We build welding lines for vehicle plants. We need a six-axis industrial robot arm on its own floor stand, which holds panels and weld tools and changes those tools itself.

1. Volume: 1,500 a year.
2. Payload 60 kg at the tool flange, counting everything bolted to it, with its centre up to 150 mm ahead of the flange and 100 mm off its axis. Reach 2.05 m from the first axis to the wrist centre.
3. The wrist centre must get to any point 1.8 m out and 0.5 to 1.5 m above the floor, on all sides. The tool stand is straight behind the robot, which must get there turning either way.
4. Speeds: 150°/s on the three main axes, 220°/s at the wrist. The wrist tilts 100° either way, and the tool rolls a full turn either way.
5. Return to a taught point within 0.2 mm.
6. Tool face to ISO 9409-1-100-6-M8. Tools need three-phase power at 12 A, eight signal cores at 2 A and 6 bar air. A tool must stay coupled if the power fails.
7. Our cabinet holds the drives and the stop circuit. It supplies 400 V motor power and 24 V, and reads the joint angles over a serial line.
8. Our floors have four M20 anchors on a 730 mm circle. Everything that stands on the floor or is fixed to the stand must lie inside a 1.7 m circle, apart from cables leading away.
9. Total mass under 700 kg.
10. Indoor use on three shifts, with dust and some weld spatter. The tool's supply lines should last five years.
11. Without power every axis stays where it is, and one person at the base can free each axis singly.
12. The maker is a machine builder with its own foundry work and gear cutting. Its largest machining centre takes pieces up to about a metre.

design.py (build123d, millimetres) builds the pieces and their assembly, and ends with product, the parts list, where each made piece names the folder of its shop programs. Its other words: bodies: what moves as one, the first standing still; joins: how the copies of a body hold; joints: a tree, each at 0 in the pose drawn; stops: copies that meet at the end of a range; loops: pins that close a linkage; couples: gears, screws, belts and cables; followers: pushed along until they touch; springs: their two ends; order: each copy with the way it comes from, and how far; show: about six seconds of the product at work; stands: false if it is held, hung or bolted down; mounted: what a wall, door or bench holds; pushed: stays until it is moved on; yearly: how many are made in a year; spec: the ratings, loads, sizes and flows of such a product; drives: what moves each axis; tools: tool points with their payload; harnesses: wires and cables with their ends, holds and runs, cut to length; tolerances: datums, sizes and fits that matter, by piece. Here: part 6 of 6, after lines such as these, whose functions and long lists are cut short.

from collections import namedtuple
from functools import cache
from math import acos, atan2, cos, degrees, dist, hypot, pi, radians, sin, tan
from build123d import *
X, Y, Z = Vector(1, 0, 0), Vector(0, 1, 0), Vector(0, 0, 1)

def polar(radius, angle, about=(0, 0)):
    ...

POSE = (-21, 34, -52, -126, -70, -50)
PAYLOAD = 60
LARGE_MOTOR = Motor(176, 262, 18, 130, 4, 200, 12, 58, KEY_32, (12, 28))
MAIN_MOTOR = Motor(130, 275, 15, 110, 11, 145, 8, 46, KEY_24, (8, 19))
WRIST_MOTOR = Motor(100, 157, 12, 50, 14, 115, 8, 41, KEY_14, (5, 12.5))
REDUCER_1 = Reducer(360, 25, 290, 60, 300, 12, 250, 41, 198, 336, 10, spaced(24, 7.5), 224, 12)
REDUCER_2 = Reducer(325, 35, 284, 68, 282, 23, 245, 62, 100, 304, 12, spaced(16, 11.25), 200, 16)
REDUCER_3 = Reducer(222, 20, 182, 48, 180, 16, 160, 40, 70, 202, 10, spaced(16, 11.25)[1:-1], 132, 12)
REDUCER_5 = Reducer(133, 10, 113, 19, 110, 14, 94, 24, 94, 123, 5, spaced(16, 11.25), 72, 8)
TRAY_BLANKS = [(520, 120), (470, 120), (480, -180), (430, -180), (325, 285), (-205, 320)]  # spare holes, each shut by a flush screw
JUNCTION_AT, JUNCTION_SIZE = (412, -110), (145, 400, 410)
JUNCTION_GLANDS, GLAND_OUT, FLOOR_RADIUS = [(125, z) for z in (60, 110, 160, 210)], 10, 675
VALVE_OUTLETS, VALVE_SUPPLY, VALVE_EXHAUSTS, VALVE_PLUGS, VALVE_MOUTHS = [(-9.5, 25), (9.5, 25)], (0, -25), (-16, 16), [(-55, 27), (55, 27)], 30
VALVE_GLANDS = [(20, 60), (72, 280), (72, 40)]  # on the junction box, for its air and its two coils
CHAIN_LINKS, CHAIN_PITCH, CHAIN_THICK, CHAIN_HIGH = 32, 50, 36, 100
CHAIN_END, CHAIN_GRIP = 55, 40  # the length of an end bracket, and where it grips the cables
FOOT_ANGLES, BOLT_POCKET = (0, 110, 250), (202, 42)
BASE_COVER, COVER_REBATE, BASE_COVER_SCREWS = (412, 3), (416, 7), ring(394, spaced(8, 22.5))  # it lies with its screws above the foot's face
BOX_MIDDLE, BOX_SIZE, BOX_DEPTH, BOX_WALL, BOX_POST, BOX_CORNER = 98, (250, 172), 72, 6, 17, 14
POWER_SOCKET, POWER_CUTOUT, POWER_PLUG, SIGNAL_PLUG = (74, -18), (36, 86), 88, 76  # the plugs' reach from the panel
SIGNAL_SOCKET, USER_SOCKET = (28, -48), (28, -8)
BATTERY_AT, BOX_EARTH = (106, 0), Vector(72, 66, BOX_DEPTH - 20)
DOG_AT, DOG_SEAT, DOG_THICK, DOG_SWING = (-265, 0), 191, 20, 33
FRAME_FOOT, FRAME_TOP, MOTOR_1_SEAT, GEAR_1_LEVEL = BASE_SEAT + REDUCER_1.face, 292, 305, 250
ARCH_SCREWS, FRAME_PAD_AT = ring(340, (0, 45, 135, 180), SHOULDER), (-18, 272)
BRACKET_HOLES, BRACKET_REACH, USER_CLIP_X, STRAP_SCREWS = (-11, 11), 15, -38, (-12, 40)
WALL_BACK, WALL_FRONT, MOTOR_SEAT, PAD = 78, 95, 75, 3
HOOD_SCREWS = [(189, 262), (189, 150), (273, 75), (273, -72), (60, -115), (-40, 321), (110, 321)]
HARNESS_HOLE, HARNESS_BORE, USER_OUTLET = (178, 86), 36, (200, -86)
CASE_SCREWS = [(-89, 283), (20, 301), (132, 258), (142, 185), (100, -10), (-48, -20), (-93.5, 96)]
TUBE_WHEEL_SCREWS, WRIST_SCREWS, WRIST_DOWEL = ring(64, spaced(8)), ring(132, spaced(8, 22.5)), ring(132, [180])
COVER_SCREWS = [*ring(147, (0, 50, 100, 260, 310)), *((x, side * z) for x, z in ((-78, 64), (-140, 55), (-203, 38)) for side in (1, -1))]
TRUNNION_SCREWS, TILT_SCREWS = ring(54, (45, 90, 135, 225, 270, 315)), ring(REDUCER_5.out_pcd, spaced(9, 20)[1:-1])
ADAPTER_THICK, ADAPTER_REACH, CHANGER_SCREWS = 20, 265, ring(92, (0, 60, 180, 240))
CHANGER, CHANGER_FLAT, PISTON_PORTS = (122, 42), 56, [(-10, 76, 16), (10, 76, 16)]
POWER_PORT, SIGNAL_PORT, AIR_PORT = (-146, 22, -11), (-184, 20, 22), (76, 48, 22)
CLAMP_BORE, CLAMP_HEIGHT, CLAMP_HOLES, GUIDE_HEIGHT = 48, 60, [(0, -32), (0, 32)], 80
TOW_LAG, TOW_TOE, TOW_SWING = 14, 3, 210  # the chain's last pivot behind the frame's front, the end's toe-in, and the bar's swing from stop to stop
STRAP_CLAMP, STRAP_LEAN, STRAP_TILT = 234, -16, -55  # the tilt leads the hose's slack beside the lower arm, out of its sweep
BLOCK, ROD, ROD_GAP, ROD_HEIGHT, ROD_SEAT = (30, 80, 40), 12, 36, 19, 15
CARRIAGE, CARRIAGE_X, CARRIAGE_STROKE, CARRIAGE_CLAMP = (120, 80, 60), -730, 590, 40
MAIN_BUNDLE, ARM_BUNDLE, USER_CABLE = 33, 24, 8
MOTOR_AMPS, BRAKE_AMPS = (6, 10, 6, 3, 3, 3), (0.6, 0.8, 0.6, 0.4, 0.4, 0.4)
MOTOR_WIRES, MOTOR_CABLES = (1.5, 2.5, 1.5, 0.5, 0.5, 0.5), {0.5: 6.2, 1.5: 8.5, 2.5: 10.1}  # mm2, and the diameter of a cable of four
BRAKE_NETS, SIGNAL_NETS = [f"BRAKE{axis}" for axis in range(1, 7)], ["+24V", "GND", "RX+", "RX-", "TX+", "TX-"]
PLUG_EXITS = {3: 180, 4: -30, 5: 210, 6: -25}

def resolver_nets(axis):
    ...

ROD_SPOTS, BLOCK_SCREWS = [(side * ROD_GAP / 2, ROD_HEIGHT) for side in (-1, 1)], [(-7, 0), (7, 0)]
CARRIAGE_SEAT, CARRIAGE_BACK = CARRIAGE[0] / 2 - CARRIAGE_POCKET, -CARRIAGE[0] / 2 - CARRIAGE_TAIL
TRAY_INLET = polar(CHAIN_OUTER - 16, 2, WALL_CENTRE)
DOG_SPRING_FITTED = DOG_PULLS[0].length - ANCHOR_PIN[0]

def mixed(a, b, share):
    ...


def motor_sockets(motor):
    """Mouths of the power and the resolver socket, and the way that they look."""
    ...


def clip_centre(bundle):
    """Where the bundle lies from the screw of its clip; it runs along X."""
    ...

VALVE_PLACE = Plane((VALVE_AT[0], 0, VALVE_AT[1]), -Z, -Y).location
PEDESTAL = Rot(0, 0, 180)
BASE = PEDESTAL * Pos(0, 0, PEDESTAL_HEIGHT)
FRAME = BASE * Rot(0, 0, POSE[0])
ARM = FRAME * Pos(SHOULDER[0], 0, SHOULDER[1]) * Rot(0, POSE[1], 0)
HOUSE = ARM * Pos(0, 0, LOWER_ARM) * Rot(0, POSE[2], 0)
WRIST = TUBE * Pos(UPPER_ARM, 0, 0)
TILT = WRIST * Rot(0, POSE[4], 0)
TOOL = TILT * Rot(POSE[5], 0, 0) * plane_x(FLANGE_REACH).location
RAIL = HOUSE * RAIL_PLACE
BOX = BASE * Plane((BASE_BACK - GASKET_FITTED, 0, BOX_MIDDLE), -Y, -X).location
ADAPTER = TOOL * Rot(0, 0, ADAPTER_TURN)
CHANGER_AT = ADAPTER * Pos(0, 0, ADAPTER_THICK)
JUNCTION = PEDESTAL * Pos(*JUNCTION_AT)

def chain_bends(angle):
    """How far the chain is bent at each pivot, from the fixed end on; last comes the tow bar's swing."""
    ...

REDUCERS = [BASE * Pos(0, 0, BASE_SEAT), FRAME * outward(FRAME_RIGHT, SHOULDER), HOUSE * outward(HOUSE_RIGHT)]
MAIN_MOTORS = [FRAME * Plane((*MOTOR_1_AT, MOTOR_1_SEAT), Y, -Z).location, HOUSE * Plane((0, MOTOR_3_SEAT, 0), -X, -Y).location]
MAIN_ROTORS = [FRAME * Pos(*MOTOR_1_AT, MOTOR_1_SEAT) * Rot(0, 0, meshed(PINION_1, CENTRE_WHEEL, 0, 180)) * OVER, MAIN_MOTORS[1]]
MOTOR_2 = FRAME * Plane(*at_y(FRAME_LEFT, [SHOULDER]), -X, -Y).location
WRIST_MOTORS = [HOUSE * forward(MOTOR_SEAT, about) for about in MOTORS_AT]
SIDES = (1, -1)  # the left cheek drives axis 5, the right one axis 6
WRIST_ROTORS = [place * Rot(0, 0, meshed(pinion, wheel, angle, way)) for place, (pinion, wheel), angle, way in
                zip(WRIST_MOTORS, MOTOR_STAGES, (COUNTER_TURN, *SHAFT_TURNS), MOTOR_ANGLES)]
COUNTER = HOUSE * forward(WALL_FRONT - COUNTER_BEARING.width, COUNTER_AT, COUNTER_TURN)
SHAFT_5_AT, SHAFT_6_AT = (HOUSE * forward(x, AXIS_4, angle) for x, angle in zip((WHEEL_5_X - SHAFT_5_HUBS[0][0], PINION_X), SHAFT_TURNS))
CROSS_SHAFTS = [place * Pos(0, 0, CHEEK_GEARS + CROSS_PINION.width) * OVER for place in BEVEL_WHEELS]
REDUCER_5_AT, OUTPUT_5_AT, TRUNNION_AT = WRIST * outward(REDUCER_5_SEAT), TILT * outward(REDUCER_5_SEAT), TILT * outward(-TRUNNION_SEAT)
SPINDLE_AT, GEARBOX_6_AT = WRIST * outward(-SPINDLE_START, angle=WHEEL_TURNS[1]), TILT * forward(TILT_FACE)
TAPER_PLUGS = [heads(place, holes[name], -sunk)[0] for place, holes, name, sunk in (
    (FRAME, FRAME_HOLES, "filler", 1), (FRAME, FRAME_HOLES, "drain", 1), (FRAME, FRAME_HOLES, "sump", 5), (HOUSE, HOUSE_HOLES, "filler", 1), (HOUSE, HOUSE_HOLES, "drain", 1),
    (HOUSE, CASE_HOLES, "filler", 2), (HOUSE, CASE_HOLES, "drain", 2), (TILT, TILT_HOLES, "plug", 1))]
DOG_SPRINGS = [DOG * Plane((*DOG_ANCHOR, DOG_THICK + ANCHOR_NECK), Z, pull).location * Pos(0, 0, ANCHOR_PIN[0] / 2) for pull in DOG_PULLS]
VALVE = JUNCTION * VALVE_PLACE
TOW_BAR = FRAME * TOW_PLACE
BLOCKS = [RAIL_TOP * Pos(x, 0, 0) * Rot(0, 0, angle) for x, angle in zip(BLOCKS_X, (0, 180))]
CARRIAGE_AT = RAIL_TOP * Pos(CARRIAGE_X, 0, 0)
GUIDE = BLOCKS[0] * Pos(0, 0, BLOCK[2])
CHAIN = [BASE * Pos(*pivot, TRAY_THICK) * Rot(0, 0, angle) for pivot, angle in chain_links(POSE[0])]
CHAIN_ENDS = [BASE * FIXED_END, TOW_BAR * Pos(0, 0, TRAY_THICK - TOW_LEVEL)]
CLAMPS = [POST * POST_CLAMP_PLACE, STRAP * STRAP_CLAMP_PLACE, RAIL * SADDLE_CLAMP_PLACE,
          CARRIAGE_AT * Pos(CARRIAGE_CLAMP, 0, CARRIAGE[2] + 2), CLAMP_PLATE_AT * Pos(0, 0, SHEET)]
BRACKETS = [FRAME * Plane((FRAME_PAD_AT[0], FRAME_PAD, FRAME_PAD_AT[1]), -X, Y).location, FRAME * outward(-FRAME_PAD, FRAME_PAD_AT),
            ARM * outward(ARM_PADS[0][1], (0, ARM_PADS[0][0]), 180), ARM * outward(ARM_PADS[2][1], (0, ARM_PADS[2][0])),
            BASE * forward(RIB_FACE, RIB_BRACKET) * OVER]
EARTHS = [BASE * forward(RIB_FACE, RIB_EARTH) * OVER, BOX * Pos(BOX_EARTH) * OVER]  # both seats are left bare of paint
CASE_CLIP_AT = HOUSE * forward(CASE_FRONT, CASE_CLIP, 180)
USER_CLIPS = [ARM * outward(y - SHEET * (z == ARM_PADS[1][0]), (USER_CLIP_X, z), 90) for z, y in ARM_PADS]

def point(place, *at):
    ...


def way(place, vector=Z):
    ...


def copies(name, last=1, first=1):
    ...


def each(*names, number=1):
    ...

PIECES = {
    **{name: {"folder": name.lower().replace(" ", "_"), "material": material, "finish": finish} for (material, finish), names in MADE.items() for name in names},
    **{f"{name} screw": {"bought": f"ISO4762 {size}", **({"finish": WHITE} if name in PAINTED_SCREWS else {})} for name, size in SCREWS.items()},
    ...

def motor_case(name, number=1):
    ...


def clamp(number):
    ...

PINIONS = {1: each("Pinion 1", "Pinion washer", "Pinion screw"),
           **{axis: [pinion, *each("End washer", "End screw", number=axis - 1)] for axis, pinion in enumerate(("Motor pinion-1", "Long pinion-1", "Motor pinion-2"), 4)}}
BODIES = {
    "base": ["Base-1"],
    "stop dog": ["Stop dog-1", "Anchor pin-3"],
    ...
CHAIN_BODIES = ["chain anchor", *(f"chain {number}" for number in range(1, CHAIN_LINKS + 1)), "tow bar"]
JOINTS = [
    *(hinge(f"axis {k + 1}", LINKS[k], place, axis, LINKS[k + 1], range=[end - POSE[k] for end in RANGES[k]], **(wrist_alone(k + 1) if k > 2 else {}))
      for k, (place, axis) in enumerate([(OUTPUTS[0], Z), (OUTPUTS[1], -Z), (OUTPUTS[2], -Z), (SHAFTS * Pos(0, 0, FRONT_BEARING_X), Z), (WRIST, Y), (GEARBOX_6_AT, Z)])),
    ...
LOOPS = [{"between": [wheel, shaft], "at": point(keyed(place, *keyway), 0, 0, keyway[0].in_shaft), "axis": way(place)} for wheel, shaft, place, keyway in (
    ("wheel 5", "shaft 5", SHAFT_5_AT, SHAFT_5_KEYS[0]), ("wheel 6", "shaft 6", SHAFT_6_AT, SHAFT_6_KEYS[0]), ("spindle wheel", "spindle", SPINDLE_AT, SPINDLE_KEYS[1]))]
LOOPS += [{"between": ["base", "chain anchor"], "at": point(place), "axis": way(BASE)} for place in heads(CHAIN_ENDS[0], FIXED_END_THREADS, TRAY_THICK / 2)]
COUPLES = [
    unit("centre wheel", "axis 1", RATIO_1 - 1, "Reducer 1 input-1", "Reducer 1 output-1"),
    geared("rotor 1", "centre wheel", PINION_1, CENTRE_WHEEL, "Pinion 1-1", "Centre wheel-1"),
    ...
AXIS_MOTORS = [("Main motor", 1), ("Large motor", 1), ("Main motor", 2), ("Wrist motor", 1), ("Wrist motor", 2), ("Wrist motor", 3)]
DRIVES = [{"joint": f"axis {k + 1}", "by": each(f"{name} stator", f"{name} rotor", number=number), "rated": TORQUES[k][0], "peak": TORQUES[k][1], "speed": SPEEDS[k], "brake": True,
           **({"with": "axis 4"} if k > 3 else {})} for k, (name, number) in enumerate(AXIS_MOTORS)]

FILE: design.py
# Dowels, lip seals, dampers, grommets and caps are sold over size, and drawn as fitted
# The gears of the wrist's drives are a light drive fit only; keys and circlips or end screws hold them
PRESSED = [
    *((c, "Pedestal top-1") for c in copies("Foot dowel", 2)), *((c, "Arm housing-1") for c in (*copies("Case dowel", 2), "Grommet-1")), ("Tool dowel-1", "Tool flange-1"),
    *((c, "Connector box-1") for c in copies("Button cap", 6)), ("Tube grommet-1", "Cable tube-1"),
    *((c, "Carriage-1") for c in copies("Slide bush", 4)), *zip(copies("Damper", 4), copies("Damper post", 4)),
    *((c, "Base-1") for c in (*copies("Dog buffer", 2), *copies("Anchor pin", 2))), ("Anchor pin-3", "Stop dog-1"),
    *((c, "Counter shaft-1") for c in ("Counter wheel-1", "Counter bearing inner-1")),
    *((c, "Gear case-1") for c in ("Counter bearing outer-2", *each("Tube rear bearing outer", "Tube front bearing outer", "Tube seal"))),
    *((c, "Arm tube-1") for c in (*each("Tube rear bearing inner", "Tube front bearing inner"), *copies("Shaft 5 bearing outer", 2), *copies("Shaft 5 seal", 2))),
    *((c, "Shaft 5-1") for c in ("Bevel pinion 5-1", *copies("Pilot bearing outer", 2), *copies("Shaft 5 bearing inner", 2), *copies("Shaft 6 seal", 2))),
    *((c, "Shaft 6-1") for c in ("Bevel pinion 6-1", *copies("Pilot bearing inner", 2))),
    *((c, "Wrist housing-1") for c in (*copies("Idler pin", 2), *each("Tilt seal", "Wrist dowel"))),
    *((f"Cross bearing {part}-{n}", f"{holder}-{(n + 1) // 2}") for part, holder in (("inner", "Cross shaft"), ("outer", "Cartridge")) for n in range(1, 5)),
    *(each(*pair, number=n) for pair in (("Idler bearing inner", "Idler pin"), ("Idler bearing outer", "Idler")) for n in (1, 2)),
    ("Bevel wheel 5-1", "Cross shaft-1"), ("Bevel wheel 6-1", "Cross shaft-2"),
    *((c, "Spindle-1") for c in ("Mitre gear-1", *copies("Spindle bearing inner", 2))), ("Flange dowel-1", "Tool flange-1"),
    *((c, "Trunnion-1") for c in ("Tilt bearing inner-1", *copies("Spindle bearing outer", 2)))]
WELDED = [*((c, "Pedestal top-1") for c in (*copies("Pedestal shell", 2), *copies("Tray lug", 3))),  # MAG fillet welds
          *zip(copies("Pedestal foot", 4), ("Pedestal shell-1", "Pedestal shell-1", "Pedestal shell-2", "Pedestal shell-2")),
          copies("Pedestal shell", 2), ("Inner wall-1", "Tray-1"), ("Outer wall-1", "Tray-1"),
          ("Hose post-1", "Hose arch-1"), ("Arch band-1", "Hose arch-1")]
JOINS = [*([*pair, "press"] for pair in PRESSED), *([*pair, "weld"] for pair in WELDED),
         ["Battery-1", "Connector box-1", "glue"],  # self-adhesive hook-and-loop tape, from which the battery pulls off
         *([*each("Pin circlip", "Idler pin", number=n), "snap"] for n in (1, 2)),
         ["Input circlip-1", "Reducer 5 input-1", "snap"], ["Input circlip-2", "Reducer 6 input-1", "snap"],
         *([c, f"{shaft}-1", "snap"] for shaft in ("Shaft 5", "Shaft 6", "Spindle") for c in copies(f"{shaft} circlip", 2))]


def put(what, place=None, vector=Z, travel=150):
    step = {"put": [what] if isinstance(what, str) else list(what)}
    return {**step, "from": way(place, vector), "travel": travel} if place else step


def led(what, place, *moves):
    return {**put(what), "path": [way(place, move) for move in moves]}


def group(name, *steps):
    return {"group": name, "steps": list(steps)}


def bearing(name, number=1):
    return each(f"{name} inner", f"{name} outer", number=number)


def reducer_parts(number):
    return each(*(f"Reducer {number} {part}" for part in ("case", "output", "input")))


def fit_reducer(number, reducer):
    place, name = REDUCERS[number - 1], f"Reducer {number}"
    return [group(name, put(reducer_parts(number)), put(f"{name} O-ring-1", place, -Z)), put(f"@{name}", place, Z, 250), put(copies(f"{name} screw", len(reducer.angles)), place)]


def fit_motor(name, number, rotor, pinion=()):
    label = f"{name} {number}"
    return [group(label, put([*motor_case(name, number), f"{name} rotor-{number}"]), put(f"{name} O-ring-{number}", rotor), put(f"{name} key-{number}", rotor, X),
                  *(put(what, rotor) for what in pinion)),
            put(f"@{label}", rotor, -Z, 300), put(copies(f"{name} screw", 4 * number, 4 * number - 3), rotor, -Z, 300)]


def fit_clamp(number):
    return [put(clamp(number)[0], CLAMPS[number - 1], Z, 60), put(clamp(number)[1:], CLAMPS[number - 1], Z, 100)]


def fit_dampers(last, place):
    return [put(copies(name, last, last - 1), place, -Y) for name in ("Damper post", "Damper screw", "Damper")]


def fit_plugs(*numbers):
    return [put(f"Taper plug-{number}", TAPER_PLUGS[number - 1], Z, 40) for number in numbers]


def fit_bracket(number):
    return [put(what, BRACKETS[number - 1], Z, 60) for what in (f"Harness bracket-{number}", copies("Bracket screw", 2 * number, 2 * number - 1))]


def fit_earth(number):
    return [put(what, EARTHS[number - 1]) for what in each("Earth washer", "Earth screw", number=number)]


def fit_cheek(number, side):
    """The cross shaft is built up in its cartridge on the bench; then come the idler and the cover."""
    out, screws = Y * side, len(COVER_SCREWS)
    return [group(f"cross shaft {number}", put(f"Cartridge-{number}"), put(bearing("Cross bearing", 2 * number), WRIST, out), put(f"Cross shaft-{number}", WRIST, out),
                  put(f"Cross spacer-{number}", WRIST, -out), put(bearing("Cross bearing", 2 * number - 1), WRIST, -out), put(f"Bevel shim-{number}", WRIST, -out),
                  put(f"Wrist key-{number}", CROSS_SHAFTS[number - 1], X),
                  *(put(what, WRIST, -out) for what in (f"Bevel wheel {number + 4}-1", *each("End washer", "End screw", number=number)))),
            put(f"@cross shaft {number}", WRIST, out), put(copies("Cartridge screw", 4 * number, 4 * number - 3), WRIST, out), put(f"Idler pin-{number}", WRIST, out),
            group(f"idler {number}", put(f"Idler-{number}"), put(bearing("Idler bearing", number), WRIST, out), put(f"Bore circlip-{number}", WRIST, out)),
            *(put(what, WRIST, out) for what in (f"@idler {number}", *each("Pin circlip", "Cover gasket", "Wrist cover", number=number))),
            put(copies("Cover screw", screws * number, screws * (number - 1) + 1), WRIST, out)]


# The robot is built, wired and shut on an open assembly stand; it then stands on any flat plate. Shafts pass through lip seals on a fitting sleeve.
ROBOT_ORDER = [
    put("Base-1"), put(["Base bracket-1", *copies("Dog buffer", 2), *copies("Anchor pin", 2)], BASE), put(copies("Base screw", 2), BASE), *fit_reducer(1, REDUCER_1),
    group("stop dog", put("Stop dog-1"), put("Anchor pin-3", BASE)), put("@stop dog", BASE), put("Dog pivot-1", BASE), *(put(c, BASE) for c in copies("Dog spring", 2)),
    put("Centre wheel-1", BASE), put(copies("Centre wheel screw", 6), BASE), put("Frame O-ring-1", BASE),
    group("frame", put("Frame-1"), put("Index pin-1", BASE, -Z), put("Index pin screw-1", FRAME, Y), *fit_plugs(1, 2, 3)),
    put("@frame", BASE), put(copies("Frame screw", 12), BASE, -Z, 220),
    group("cable tube", put("Cable tube-1"), put(copies("Cable tube O-ring", 2), BASE, Z, 220)), put("@cable tube", BASE, -Z, 300), put(copies("Cable tube screw", 4), BASE, -Z),
    *fit_bracket(5), *fit_earth(1),
    *fit_motor("Main motor", 1, MAIN_ROTORS[0], PINIONS[1]), *fit_reducer(2, REDUCER_2), *fit_motor("Large motor", 1, MOTOR_2),
    *fit_dampers(2, FRAME), put(copies("Oil plug", 2), FRAME, Y, 40),
    put("Lower arm-1", ARM, -Y), put(copies("Shoulder screw", 12), ARM, -Y),
    group("arm housing", put("Arm housing-1"), *fit_reducer(3, REDUCER_3), put([*copies("Case dowel", 2), "Grommet-1", "Round socket-1"], HOUSE, X),
          group("gear case", put("Gear case-1"), put(bearing("Tube front bearing"), HOUSE, X), put("Tube seal-1", HOUSE, X), put("Arm tube-1", HOUSE, X),
                put(bearing("Tube rear bearing"), HOUSE, -X), put("Shaft 5 seal-1", HOUSE, -X), put(bearing("Shaft 5 bearing"), HOUSE, -X),
                put(bearing("Counter bearing", 2), HOUSE, -X),
                put("Preload shim-1", HOUSE, -X), put("Tube wheel-1", HOUSE, -X), put(copies("Tube wheel screw", 8), HOUSE, -X),
                group("counter shaft", put("Counter shaft-1"), put("Counter key-1", COUNTER, X), put("Counter wheel-1", HOUSE, -X), put(bearing("Counter bearing"), HOUSE, -X)),
                group("shaft 5", put("Shaft 5-1"), put("Shaft 6 seal-2", HOUSE, X)), put("@shaft 5", HOUSE, X, 650),
                put("Shaft 5 seal-2", HOUSE, X), put(bearing("Shaft 5 bearing", 2), HOUSE, X), put("Wheel spacer-1", HOUSE, -X), led("Shaft key-1", SHAFT_5_AT, X * 10, Z * -100),
                put("Shaft 5 shim-1", HOUSE, X), put("Shaft key-2", SHAFT_5_AT, X, 15), put("Wheel 5-1", HOUSE, -X), put("Shaft 5 circlip-1", HOUSE, -X), put("@counter shaft", HOUSE, -X),
                put("Bevel pinion 5-1", HOUSE, X), put("Shaft 5 shim-2", HOUSE, X), put("Shaft 5 circlip-2", HOUSE, X), put(bearing("Pilot bearing", 2), HOUSE, X),
                put("Shaft 6-1", HOUSE, -X, 700), put("Shaft 6 seal-1", HOUSE, -X),  # the rear seal follows the shaft, whose middle is thicker than its lip
                put(bearing("Pilot bearing"), HOUSE, -X), put("Shaft 6 shim-1", HOUSE, -X), led("Shaft 6 key-1", SHAFT_6_AT, X * 10, Z * -100),
                put("Wheel 6-1", HOUSE, -X), put("Shaft 6 circlip-1", HOUSE, -X), put("Shaft 6 shim-2", HOUSE, X), led("Shaft 6 key-2", SHAFT_6_AT, X * 4, Z * 60),
                put("Bevel pinion 6-1", HOUSE, X), put("Shaft 6 shim-3", HOUSE, X), put("Shaft 6 circlip-2", HOUSE, X), put("Case O-ring-1", HOUSE, -X)),
          put("@gear case", HOUSE, X), put([*copies("Case screw", len(CASE_SCREWS)), "Oil plug-3"], HOUSE, X), put("Case clip-1", HOUSE, X, 40), put("Clip screw-3", HOUSE, X, 40),
          *fit_motor("Main motor", 2, MAIN_ROTORS[1]), *fit_motor("Wrist motor", 3, WRIST_ROTORS[2], PINIONS[6]),
          *fit_motor("Wrist motor", 2, WRIST_ROTORS[1], PINIONS[5]), *fit_motor("Wrist motor", 1, WRIST_ROTORS[0], PINIONS[4]),
          *fit_dampers(4, HOUSE), *fit_plugs(4, 5, 6, 7)),
    put("@arm housing", HOUSE, Y), put(copies("Elbow screw", 12), ARM, -Y),
    group("wrist", put("Wrist housing-1"), put("Wrist dowel-1", WRIST, -X), put("Tilt seal-1", WRIST, -Y),
          group("tilt housing", put("Tilt housing-1"), *fit_plugs(8)), put("@tilt housing", TILT, X, 200),
          group("Reducer 5", put(reducer_parts(5)), put(each("Reducer 5 O-ring", "Tilt O-ring"), WRIST, -Y), led("Wrist key-3", REDUCER_5_AT, X * 4, Z * 60)),
          put("@Reducer 5", WRIST, Y), put([*copies("Reducer 5 screw", len(REDUCER_5.angles)), *copies("Tilt screw", len(TILT_SCREWS))], WRIST, Y),
          put("Cheek wheel-1", WRIST, Y), put("Input circlip-1", WRIST, Y),
          group("spindle", put("Trunnion-1"), put(bearing("Tilt bearing"), WRIST, Y),
                put(bearing("Spindle bearing"), WRIST, Y), put("Spindle-1", WRIST, -Y), put(bearing("Spindle bearing", 2), WRIST, -Y),
                put(["Bevel shim-3", "Trunnion O-ring-1"], WRIST, Y), put(["Mitre key-1", "Wrist key-4"], SPINDLE_AT, X), put("Mitre gear-1", WRIST, Y),
                put("Bevel shim-5", WRIST, Y), put("Spindle circlip-1", WRIST, Y)),
          put("@spindle", WRIST, -Y), put(copies("Trunnion screw", 6), WRIST, -Y), put("Cheek wheel-2", WRIST, -Y), put("Spindle circlip-2", WRIST, -Y),
          group("Reducer 6", put(reducer_parts(6)), put(["Bevel shim-4", "Reducer 6 O-ring-1"], TILT, -X), put("Mitre key-2", GEARBOX_6_AT, X), put("Mitre gear-2", TILT, -X),
                put("Bevel shim-6", TILT, -X), put("Input circlip-2", TILT, -X)),
          put("@Reducer 6", TILT, X), put(copies("Reducer 6 screw", 8), TILT, X),
          group("tool flange", put("Tool flange-1"), put(each("Flange dowel", "Tool dowel"), TILT, X)), put("@tool flange", TILT, X),
          put(copies("Flange screw", 8), TILT, X), *fit_cheek(1, 1), *fit_cheek(2, -1), put("Oil plug-4", WRIST), put("Oil plug-5", WRIST, -Z)),
    put("Wrist O-ring-1", WRIST, X), put("@wrist", WRIST, X), *(led(f"Wrist screw-{n}", WRIST, X * -40, Vector(0, *spot) * 3) for n, spot in enumerate(WRIST_SCREWS, 1)),
    *(step for number in range(1, 5) for step in fit_bracket(number)),
    put("Tube grommet-1", FRAME, Z, 40), group("hose strap", put("Hose strap-1"), *fit_clamp(2)), put("@hose strap", ARM, -Y), put(copies("Cable clip", 3), ARM, -Y),
    put([*copies("Clip screw", 2), *copies("Strap screw", 3)], ARM, -Y),
    group("connector box", put("Connector box-1"), put(copies("Button cap", 6), BOX), put(each("Power socket", "Power plug"), BOX),
          *(put(each("Signal socket", "Signal plug", number=n), BOX) for n in (1, 2)),
          put(copies("Socket screw", 4), BOX), put([*copies("Standoff", 8), "Battery-1"], BOX, -Z), put(each("Brake board", "Measuring board"), BOX, -Z),
          put("Button guard-1", BOX), put(copies("Guard screw", 2), BOX), put(copies("Board screw", 8), BOX, -Z), *fit_earth(2)),
    put("Box gasket-1", BOX), put("@connector box", BOX), put(copies("Box screw", 4), BOX), put("Hood-1", HOUSE, -X, 300),
    *(put(copies(name, len(HOOD_SCREWS)), HOUSE, -X) for name in ("Hood sleeve", "Hood screw")),
    put("Base gasket-1", BASE, -Z), put("Base cover-1", BASE, -Z), put(copies("Base cover screw", len(BASE_COVER_SCREWS)), BASE, -Z)]
ORDER = [
    put("Pedestal top-1"), put("Pedestal shell-1", BASE, -Z), put("Pedestal shell-2", BASE, -Z, 450),
    put(copies("Pedestal foot", 4), BASE, -Z, 200), put(copies("Tray lug", 3), BASE), put(copies("Foot dowel", 2), BASE),
    group("junction box", put("Junction box-1"), put("Lock valve-1", VALVE), put(copies("Valve screw", 2), VALVE)), put("@junction box", BASE, X, 300),
    group("tray", put("Tray-1"), put(each("Inner wall", "Outer wall"), BASE), put([*copies("Guide peg", 2), "Fixed chain end-1"], BASE),
          put([*copies("Peg screw", 2), *copies("Blanking screw", len(TRAY_BLANKS))], BASE), put([*copies("Tray nut", len(TRAY_BLANKS) + 2), *copies("Chain screw", 2)], BASE, -Z)),
    put("@tray", BASE), put(copies("Tray screw", 6), BASE),
    group("robot", *ROBOT_ORDER), put("@robot", BASE),
    *(led(copies(name, 2 * n, 2 * n - 1), BASE * Rot(0, 0, angle), Z * 130, X * 450) for name in ("Foot washer", "Foot screw") for n, angle in enumerate(FOOT_ANGLES, 1)),
    group("hose arch", put("Hose arch-1"), put("Arch band-1", FRAME, Y), put("Hose post-1", FRAME, X)),
    led("@hose arch", FRAME, Y * 20, Z * 200, X * 700), put(copies("Arch screw", len(ARCH_SCREWS)), FRAME, Y),
    group("tow bar", put(each("Swivel holder", "Swivel sleeve")), put("Tow bar-1", FRAME, -Z), put(copies("Tow screw", 4), FRAME, -Z),
          put("Moving chain end-1", TOW_BAR, Y), put(copies("Chain screw", 6, 3), TOW_BAR, -Y)),
    led("@tow bar", FRAME, X * 30, Z * 110, X * 700), put(clamp(1)[1:], FRAME, -X, 60),
    *({**put(c), "in_place": "opened"} for c in copies("Chain link", CHAIN_LINKS)),  # each link's cheeks are spread and snap over the next one's pins
    group("retraction unit", put("Rail-1"), put("Saddle-1", RAIL, -Z), put(copies("Rail screw", 4), RAIL, -Z), put("Rail block-2", RAIL), put(copies("Block screw", 4, 3), RAIL),
          group("carriage", put("Carriage-1"), put(copies("Slide bush", 2), RAIL, -X), put(copies("Slide bush", 4, 3), RAIL, X)),
          put("Stop buffer-1", RAIL), put("Stop screw-1", RAIL), put(copies("Guide rod", 2), RAIL, X), put("@carriage", RAIL, X, 800),
          put("Stop buffer-2", RAIL), put("Stop screw-2", RAIL), put(copies("Return spring", 2), RAIL, X, 650),
          put("Rail block-1", RAIL, X), put(copies("Block screw", 2), RAIL), put("Hose guide-1", RAIL), put(copies("Holder screw", 6, 5), RAIL), *fit_clamp(3), *fit_clamp(4)),
    led("@retraction unit", HOUSE, Y * -3, Z * 250), put(copies("Saddle screw", 3), HOUSE, -Y),
    group("adapter", put("Adapter plate-1"), put("Clamp plate-1", ADAPTER, X), put(copies("Plate screw", 2), ADAPTER, X), *fit_clamp(5)),
    put("Centring ring-1", TOOL), put("@adapter", TOOL), put(copies("Adapter screw", 6), TOOL),
    put(each("Tool changer", "Contact module", "Power module", "Air module"), TOOL), put(copies("Changer screw", 4), TOOL)]


def plug(on, by, place, at, out, **more):
    return {"on": on, "by": by, "at": point(place, *at), "out": way(place, out), **more}


def hold(place, at, along, **how):
    return {**how, "at": point(place, *at), "along": way(place, along)}


def route(place, *spots):
    return [point(place, *spot) for spot in spots]


def run(cover, *via):
    return {"via": list(via), "cover": cover}


def motor_ends(axis, motor, place):
    """Sealed round plugs on every motor; those under the hood are angled."""
    (name, number), (sockets, out) = AXIS_MOTORS[axis - 1], motor_sockets(motor)
    on, row = f"{name} {'stator' if out == X else 'lid'}-{number}", way(place, Y)
    angled = {"exit": way(HOUSE, Y.rotate(Axis.X, PLUG_EXITS[axis]))} if axis in PLUG_EXITS else {}
    return {f"{end}{axis}": plug(on, kind, place, at, out, row=row, keyed=f"coding pin {axis}", **angled) for end, kind, at in zip(("motor", "resolver"), ("M17 6", "M12 8"), sockets)}


def motor_cables(axis):
    """The phases in an earthed screen, and the brake's 24 V in a jacket of their own; both enter the plug through a two-hole seal."""
    size, first, amps = MOTOR_WIRES[axis - 1], 4 * axis - 3, BRAKE_AMPS[axis - 1]
    phases = [[f"{phase}{axis}", str(first + k), str(k + 1), colour, MOTOR_AMPS[axis - 1]] for k, (phase, colour) in enumerate(zip("UVW", ("brown", "black", "grey")))]
    return [{"kind": f"4x{size} screened robot cable 600 V", "d": MOTOR_CABLES[size], "from": "power", "to": f"motor{axis}",
             "cores": [*phases, ["PE", str(first + 3), "4", "green-yellow"]]},
            {"kind": "2x0.25 robot cable", "d": 4.2, "from": "brakes", "to": f"motor{axis}",
             "cores": [[BRAKE_NETS[axis - 1], str(axis), "5", "red", amps], ["GND", str(axis + 6), "6", "blue", amps]]}]


CORE_COLOURS = ("white", "brown", "green", "yellow", "grey", "pink", "blue", "red")


def cores(nets, amps, first=1):
    return [[net, str(first + k), str(k + 1), CORE_COLOURS[k], amps] for k, net in enumerate(nets)]


def resolver_cable(axis):
    socket, first = "near" if axis <= 3 else "far", 8 * ((axis - 1) % 3) + 1
    return {"kind": "8x0.14 screened robot cable, twisted pairs", "d": 5.4, "from": socket, "to": f"resolver{axis}", "cores": cores(resolver_nets(axis), 0.04, first)}


def tied(number, bundle):
    return hold(BRACKETS[number - 1], (0, BRACKET_REACH + bundle / 2, 29), Z, tie=f"Harness bracket-{number}")


def floor_cable(name, kind, d, length, start, *spots):
    """The first stretch of a cable that runs on to the controller."""
    end = {"by": "open", "at": point(PEDESTAL, *spots[-1]), "out": way(PEDESTAL, (Vector(spots[-2]) - Vector(spots[-1])).normalized())}
    return {"name": name, "ends": {"robot": start, "cabinet": end}, "runs": [["robot", length, *route(PEDESTAL, *spots[:-1]), "cabinet"]],
            "cables": [{"kind": kind, "d": d, "from": "robot", "to": "cabinet"}]}


# Supplies, all from the controller's cabinet, whose stop circuit cuts the drives and drops the brakes:
# - six drives, 3 x 400 V, 3 to 10 A, each with its own overload trip: power socket, robot harness, each motor's power plug;
# - 24 V, 3.2 A for the brakes: power socket, brake board (LIFT from the controller, +24V switched by the buttons, a fuse for each brake), the same plugs;
# - 24 V, 0.2 A for the measuring board: signal socket; the board makes 12 V, feeds the six resolvers with 5 V rms and reads them and the motors' thermistors;
#   the 7.2 V battery keeps only its processor going, which wakes the resolvers for one wave at a time (0.15 mA in all: two years);
# - the tool's power (12 A) and signals (24 V, 2 A): junction box, energy chain, hose package, the changer's contact module.
# The cell's filtered air (6 bar) comes to the junction box's manifold, which feeds the tool's air module and the lock valve;
# two 24 V outputs of the controller switch the valve, and two hoses lead from it to the two sides of the changer's piston.
# The power socket's leading earth contact is wired to a screw of its own on the base and on the connector box.
WHITE_SLEEVE, PANEL_BACK = "white sleeve", BOX_DEPTH - 17
HOSE = "conduit 36"
UNDER_HOOD = {3: [(320, 335), (-10, 150, 73), (-55, 105, 72), (-98, 100, 52)], 4: [(260, 275), (-10, 166, 82), (-80, 148, 82)],  # the two lengths, and their way
              5: [(455, 465), (-30, 155, 74), (-100, 95, 78), (-112, 10, 125), (-112, -12, 170)], 6: [(425, 435), (-30, 155, 74), (-100, 95, 78), (-100, 30, 125), (-105, 15, 165)]}
# The harness lies in a flat coil on the base's cover, which opens and closes as axis 1 turns: radius, angle, height
BASE_LOOP = [(150, 140, 30), (145, 90, 26), (145, 40, 26), (135, -10, 26), (85, -60, 26), (10, -100, 70), (0, 0, 180)]
ROBOT_HARNESS = {
    "name": "Robot harness", "after": "Strap screw-3",
    "ends": {"power": plug("Connector box-1", "heavy-duty", BOX, (*POWER_SOCKET, BOX_DEPTH - 10), -Z, drawn="Power socket-1", amps=16),
             "user": plug("Connector box-1", "M12 8", BOX, (*USER_SOCKET, PANEL_BACK), -Z, drawn="Signal socket-2"),
             "supply": {"board": "Brake board-1", "ref": "J1"}, "brakes": {"board": "Brake board-1", "ref": "J2"},
             "near": {"board": "Measuring board-1", "ref": "J2", "keyed": "coding rib"}, "far": {"board": "Measuring board-1", "ref": "J3"},
             **{f"earth{number}": plug(f"Earth screw-{number}", "ring M6", place, (0, 0, 1), -X, row=way(place)) for number, place in enumerate(EARTHS, 1)},
             "outlet": plug("Round socket-1", "M12 8", HOUSE, (WALL_FRONT + 20, *USER_OUTLET), X, exit=way(HOUSE, Y.rotate(Axis.X, 150))),
             **{name: end for axis, (motor, place) in enumerate([(MAIN_MOTOR, MAIN_MOTORS[0]), (LARGE_MOTOR, MOTOR_2), (MAIN_MOTOR, MAIN_MOTORS[1]),
                                                                *((WRIST_MOTOR, place) for place in WRIST_MOTORS)], 1)
                for name, end in motor_ends(axis, motor, place).items()}},
    "holds": {"base": tied(5, MAIN_BUNDLE), "fork": hold(FRAME, (0, 0, FRAME_TOP - 8), Z, by="Tube grommet-1"),
              "left": tied(1, 21), "right": tied(2, ARM_BUNDLE + 2), "low": tied(3, ARM_BUNDLE), "high": tied(4, ARM_BUNDLE),
              "case": hold(CASE_CLIP_AT, clip_centre(ARM_BUNDLE), X, by="Case clip-1"), "wall": hold(HOUSE, (WALL_BACK + 10, *HARNESS_HOLE), X, by="Grommet-1"),
              **{f"clip{number}": hold(place, clip_centre(USER_CABLE), X, by=f"Cable clip-{number}") for number, place in enumerate(USER_CLIPS, 1)}},

    "runs": [run("ties", "power", 235, *route(BOX, (0, 40, 15)), "supply"), ["power", 250, "earth1"], ["power", 120, "earth2"], ["user", 240, "base"],
             *(run("ties", end, length, "base") for end, length in (("power", 270), ("brakes", 230), ("near", 225), ("far", 230))),
             run("sleeve", "base", 900, *route(BASE, *((*polar(radius, angle), z) for radius, angle, z in BASE_LOOP)), "fork"),
             run(WHITE_SLEEVE, "fork", 200, *route(FRAME, (-4, 45, 350), (-14, 100, 320)), "left"),
             *(run(WHITE_SLEEVE, "left", length, *route(FRAME, (-50, 230, 400)), f"{end}1") for end, length in (("motor", 390), ("resolver", 380))),
             *(run(WHITE_SLEEVE, "left", length, *route(FRAME, (-45, 250, 390)), f"{end}2") for end, length in (("motor", 315), ("resolver", 300))),
             run("sleeve", "fork", 190, *route(FRAME, (-2, -45, 350), (-14, -100, 322)), "right"),
             run("sleeve", "right", 520, *route(FRAME, (-5, -215, 370), (90, -290, 460), (200, -280, 550)), "low"),
             run("sleeve", "low", 855, *route(ARM, (0, -160, 180), (0, -160, 450), (0, -182, 780)), "high"),
             run("sleeve", "high", 660, *route(ARM, (50, -340, 860)), *route(HOUSE, (200, -280, 0), (216, -130, 30)), "case"),
             run("sleeve", "case", 320, *route(HOUSE, (210, 130, 50)), "wall"),
             *(run("tape", "wall", length, *route(HOUSE, *spots), f"{end}{axis}") for axis, (lengths, *spots) in UNDER_HOOD.items() for end, length in zip(("motor", "resolver"), lengths)),
             ["right", 510, *route(FRAME, (-20, -210, 380), (70, -270, 490)), "clip1"], ["clip1", 350, "clip2"], ["clip2", 315, "clip3"],
             ["clip3", 830, *route(ARM, (-20, -275, 960)), *route(HOUSE, (190, -220, 60), (260, 0, -20)), "outlet"]],
    "wires": [*(["PE", "power.PE", f"earth{number}.1", "2.5 mm2 green-yellow"] for number in (1, 2)),
              *([net, f"power.{25 + k}", f"supply.{k + 1}", f"AWG20 {colour}", sum(BRAKE_AMPS)] for k, (net, colour) in enumerate((("+24V", "red"), ("LIFT", "white"), ("GND", "blue"))))],
    "cables": [*(cable for axis in range(1, 7) for cable in (*motor_cables(axis), resolver_cable(axis))),
               {"kind": "8x0.25 screened robot cable, orange", "d": USER_CABLE, "from": "user", "to": "outlet", "cores": cores([f"USER{k + 1}" for k in range(8)], 1)}]}
BOX_LEADS = [
    {"name": "Signal lead", "after": "Board screw-8", "runs": [["socket", 70, "board"]],
     "ends": {"socket": plug("Connector box-1", "M12 8", BOX, (*SIGNAL_SOCKET, PANEL_BACK), -Z, drawn="Signal socket-1"), "board": {"board": "Measuring board-1", "ref": "J1"}},
     "wires": [[net, f"socket.{k + 1}", f"board.{k + 1}", f"AWG24 {CORE_COLOURS[k]}", 0.2] for k, net in enumerate(SIGNAL_NETS)]},
    {"name": "Battery lead", "after": "Board screw-8", "runs": [["battery", 210, *route(BOX, (10, -62, 10)), "board"]],
     "ends": {"battery": plug("Battery-1", "lead", BOX, (BATTERY_AT[0], -18, BOX_DEPTH - BOX_WALL - 52), -Z), "board": {"board": "Measuring board-1", "ref": "J4"}},
     "wires": [["BAT", "battery.1", "board.1", "AWG24 red", 0.1], ["GND", "battery.2", "board.2", "AWG24 black", 0.1]]}]
SERVICES = [("power", "4x2.5 robot cable, orange", 14, "M23", cores(("L1", "L2", "L3", "PE"), 12)),
            ("signal", "8x0.5 screened robot cable, green", 9, "M12 8", cores([f"TOOL{k + 1}" for k in range(8)], 2)), ("air", "PU hose 8x6", 8, "fitting", []),
            ("lock", "PU hose 6x4, black", 6, "fitting", []), ("unlock", "PU hose 6x4, black", 6, "fitting", [])]
SOURCES = [*(("Junction box-1", (x, -GLAND_OUT, z)) for x, z in JUNCTION_GLANDS[1:]), *(("Lock valve-1", point(VALVE_PLACE, *spot, VALVE_MOUTHS)) for spot in VALVE_OUTLETS)]
MODULE_PORTS = [("Power module-1", POWER_PORT), ("Contact module-1", SIGNAL_PORT), ("Air module-1", AIR_PORT), *(("Tool changer-1", at) for at in PISTON_PORTS)]
GUIDING_LINKS = range(2, CHAIN_LINKS + 1, 2)
HOSE_PACKAGE = {
    "name": "Hose package",
    "ends": {**{f"{name} in": plug(on, "mould" if wires else by, JUNCTION, at, -Y) for (name, _, _, by, wires), (on, at) in zip(SERVICES, SOURCES)},
             **{f"{name} out": plug(on, by, CHANGER_AT, at, Y, fitted_in_place=True) for (name, _, _, by, _), (on, at) in zip(SERVICES, MODULE_PORTS)}},
    "holds": {**{name: hold(place, (CHAIN_GRIP, 0, CHAIN_HIGH / 2), X, by=f"{end} chain end-1") for name, end, place in zip(("tray", "tow"), ("Fixed", "Moving"), CHAIN_ENDS)},
              **{f"link{number}": hold(CHAIN[number - 1], (CHAIN_PITCH / 2, 0, CHAIN_HIGH / 2), X, by=f"Chain link-{number}") for number in GUIDING_LINKS},
              **{f"clamp{number}": hold(place, (0, 0, CLAMP_HEIGHT), X.rotate(Axis.Y, STRAP_TILT * (number == 2)), by=clamp(number)[0] if number > 1 else "Swivel sleeve-1")
                 for number, place in enumerate(CLAMPS, 1)}},
    "runs": [*([f"{name} in", length, *route(JUNCTION, (x, -100, z + 50)), *route(BASE, (*TRAY_INLET, -90), (*TRAY_INLET, 0)), "tray"]
               for (name, *_), (_, (x, _, z)), length in zip(SERVICES, SOURCES, (600, 565, 535, 555, 570))),
             ["tray", CHAIN_GRIP + 1.5 * CHAIN_PITCH, "link2", *(step for number in GUIDING_LINKS[1:] for step in (2 * CHAIN_PITCH - 1, f"link{number}")), CHAIN_GRIP + CHAIN_PITCH / 2, "tow"],
             run("ties", "tow", 320, "clamp1"),
             run(HOSE, "clamp1", 1130, *route(FRAME, (455, 130, 430), (410, 270, 580), (420, 150, 695), (550, -60, 690)), "clamp2"),
             run(HOSE, "clamp2", 1290, *route(HOUSE, (250, -340, 60)), "clamp3"),
             run(HOSE, "clamp3", 820, *route(RAIL, (-500, -300, 10), (-720, -230, -20), (-810, -90, 70)), "clamp4"),
             run(HOSE, "clamp4", 1670, *route(GUIDE, (-60, 0, GUIDE_HEIGHT), (60, 0, GUIDE_HEIGHT)), *route(HOUSE, (760, 110, 150), (930, 250, 120)), "clamp5"),
             *(["clamp5", length, *route(CHANGER_AT, ((ADAPTER_REACH + at[0]) / 2, 170, 0)), f"{name} out"]
               for (name, *_), (_, at), length in zip(SERVICES, MODULE_PORTS, (560, 600, 350, 430, 410)))],
    "cables": [{"kind": kind, "d": d, "from": f"{name} in", "to": f"{name} out", **({"cores": wires} if wires else {})} for name, kind, d, _, wires in SERVICES]}
VALVE_LEADS = [
    {"name": name, "ends": {"box": plug("Junction box-1", by, JUNCTION, (x, -GLAND_OUT, z), -Y), "valve": plug("Lock valve-1", by, VALVE, (*spot, VALVE_MOUTHS), Z)},
     "runs": [["box", length, "valve"]], "cables": [{**cable, "from": "box", "to": "valve"}]}
    for (x, z), spot, (name, by, length, cable) in zip(VALVE_GLANDS, (VALVE_SUPPLY, *VALVE_PLUGS), (
        ("Valve feed", "fitting", 200, {"kind": "PU hose 6x4, black", "d": 6}),
        *((f"{net.title()} lead", "mould", 140, {"kind": "2x0.5 cable, black", "d": 5, "cores": cores((net, "GND"), 0.13)}) for net in ("LOCK", "UNLOCK"))))]
FLOOR_CABLES = [
    floor_cable("Motor cable", "ready-made motor cable, grey", 22, 940, plug("Power socket-1", "heavy-duty", BOX, (*POWER_SOCKET, BOX_DEPTH + POWER_PLUG), Z, drawn="Power plug-1"),
                (-580, -50, 420), (-520, 0, 120), (-490, 220, 11), (-590, 440, 11)),
    *(floor_cable(f"{name} cable", "ready-made signal cable, grey", 11, 850 + 30 * number,
                  plug(f"Signal socket-{number}", "M12 8", BOX, (*spot, BOX_DEPTH + SIGNAL_PLUG), Z, drawn=f"Signal plug-{number}"),
                  (-490 - 20 * number, 10, 400), (-380 - 20 * number, 110, 110), (-370 - 20 * number, 290, 6), (-480 - 20 * number, 490 - 10 * number, 6))
      for number, (name, spot) in enumerate((("Signal", SIGNAL_SOCKET), ("User", USER_SOCKET)), 1))]
FLOOR_ARC = [PEDESTAL * Rot(0, 0, angle) * Pos(FLOOR_RADIUS, 0, 20) for angle in (55, 100, 145)]
LINES, AIR_LINE, ARC_LENGTH = range(len(JUNCTION_GLANDS)), 3, round(FLOOR_RADIUS * pi / 4, -1)
SUPPLY_LINES = {
    "name": "Supply lines",
    "ends": {**{f"box{k}": plug("Junction box-1", "fitting" if k == AIR_LINE else "mould", JUNCTION, (x, JUNCTION_SIZE[1] + 26, z), Y) for k, (x, z) in enumerate(JUNCTION_GLANDS)},
             **{f"cabinet{k}": {"by": "open", "at": point(FLOOR_ARC[2], 18 * k - 27, 0, -12), "out": way(FLOOR_ARC[2], -Y)} for k in LINES}},
    "holds": {"join": hold(FLOOR_ARC[0], (), Y), "part": hold(FLOOR_ARC[1], (), Y)},
    "runs": [*([f"box{k}", length, "join"] for k, length in enumerate((305, 320, 345, 380))), run("ties", "join", ARC_LENGTH, "part"),
             *(["part", ARC_LENGTH + 5 * k - 10, f"cabinet{k}"] for k in LINES)],
    "cables": [{"kind": "PU hose 16x11, black" if k == AIR_LINE else "ready-made supply cable, black", "d": 16, "from": f"box{k}", "to": f"cabinet{k}"} for k in LINES]}


def move(seconds, start, end):
    count, drawn = 1 + round(abs(end[0] - start[0]) / 0.7), chain_bends(POSE[0])
    for step in range(1, count + 1):
        angles, share = mixed(start, end, step / count), (acos(1 - 2 * step / count) - acos(1 - 2 * (step - 1) / count)) / pi
        links = {name: round(bend - before, 5) for name, bend, before in zip(CHAIN_BODIES, chain_bends(angles[0]), drawn)}
        yield {"move": {**{f"axis {k + 1}": round(angle - POSE[k], 5) for k, angle in enumerate(angles)}, **links}, "seconds": round(seconds * share, 4), "steady": count > 1}


SHOW_POSES = [POSE, (-180, 25, 0, 10, 60, 0), (-180, 40, 8, 0, 42, 0), (-180, 25, 0, 10, 60, 0), (180, -15, 10, 70, -20, -25), POSE]
SHOW_SECONDS = (1.5, 0.7, 0.6, 3.3, 1.9)
product = {
    "name": "Six-axis industrial robot, 60 kg at 2.05 m, on a pedestal",
    "yearly": 1500,
    "pieces": PIECES, "bodies": BODIES, "joins": JOINS, "joints": JOINTS, "couples": COUPLES, "loops": LOOPS, "drives": DRIVES, "order": ORDER,
    "harnesses": [ROBOT_HARNESS, *BOX_LEADS, HOSE_PACKAGE, *VALVE_LEADS, *FLOOR_CABLES, SUPPLY_LINES],
    "springs": [*({"copy": f"Return spring-{number}", "from": ["carriage", point(CARRIAGE_AT, CARRIAGE_SEAT, *spot)], "to": ["arm housing", point(BLOCKS[0], -BLOCK[0] / 2, *spot)]}
                  for number, spot in enumerate(ROD_SPOTS, 1)),
                *({"copy": f"Dog spring-{number}", "from": ["stop dog", point(place)], "to": ["base", point(place, 0, 0, DOG_SPRING_FITTED)]} for number, place in enumerate(DOG_SPRINGS, 1))],
    "stops": [*({"joint": "retraction", "at": at, "between": ["Carriage-1", f"Stop buffer-{number}"]} for number, at in enumerate((0, CARRIAGE_STROKE), 1)),
              *({"joint": "tow bar", "at": at, "between": ["Tow bar-1", "Hose post-1"]} for at in (0, TOW_SWING)),
              *({"joint": "stop dog", "at": side * DOG_SWING, "between": ["Stop dog-1", f"Dog buffer-{number}"]} for number, side in enumerate(SIDES, 1))],
    "followers": [{"joint": "stop dog", "between": ["Stop dog-1", "Index pin-1"], "pushed": True}],
    "tools": [{"on": "Tool flange-1", "at": point(TOOL), "payload_kg": PAYLOAD}],
    "show": [step for leg in zip(SHOW_SECONDS, SHOW_POSES, SHOW_POSES[1:]) for step in move(*leg)],
    # These castings are screwed together empty, and their dowel holes are reamed through both.
    "tolerances": {"together": [["Gear case", "Arm housing"], ["Wrist housing", "Arm tube"]]},
    "stands": False,
    "mounted": [*copies("Pedestal foot", 4), "Junction box-1"],  # on floor anchors, M20 at the feet, which belong to the site
    "spec": {"grams": 605000, "volts": 400, "mates": [["Tool flange-1", "PCD 100"]],
             "loads": [{"on": holder, "newtons": 400, "way": way(place, toward)}  # a hand's pull on the hose
                       for holder, place, toward in (("Swivel holder-1", FRAME, Y), ("Angled clamp-1", ARM, -Y), ("Hose clamp-1", RAIL, -Z), ("Hose guide-1", RAIL, -Z))]}}
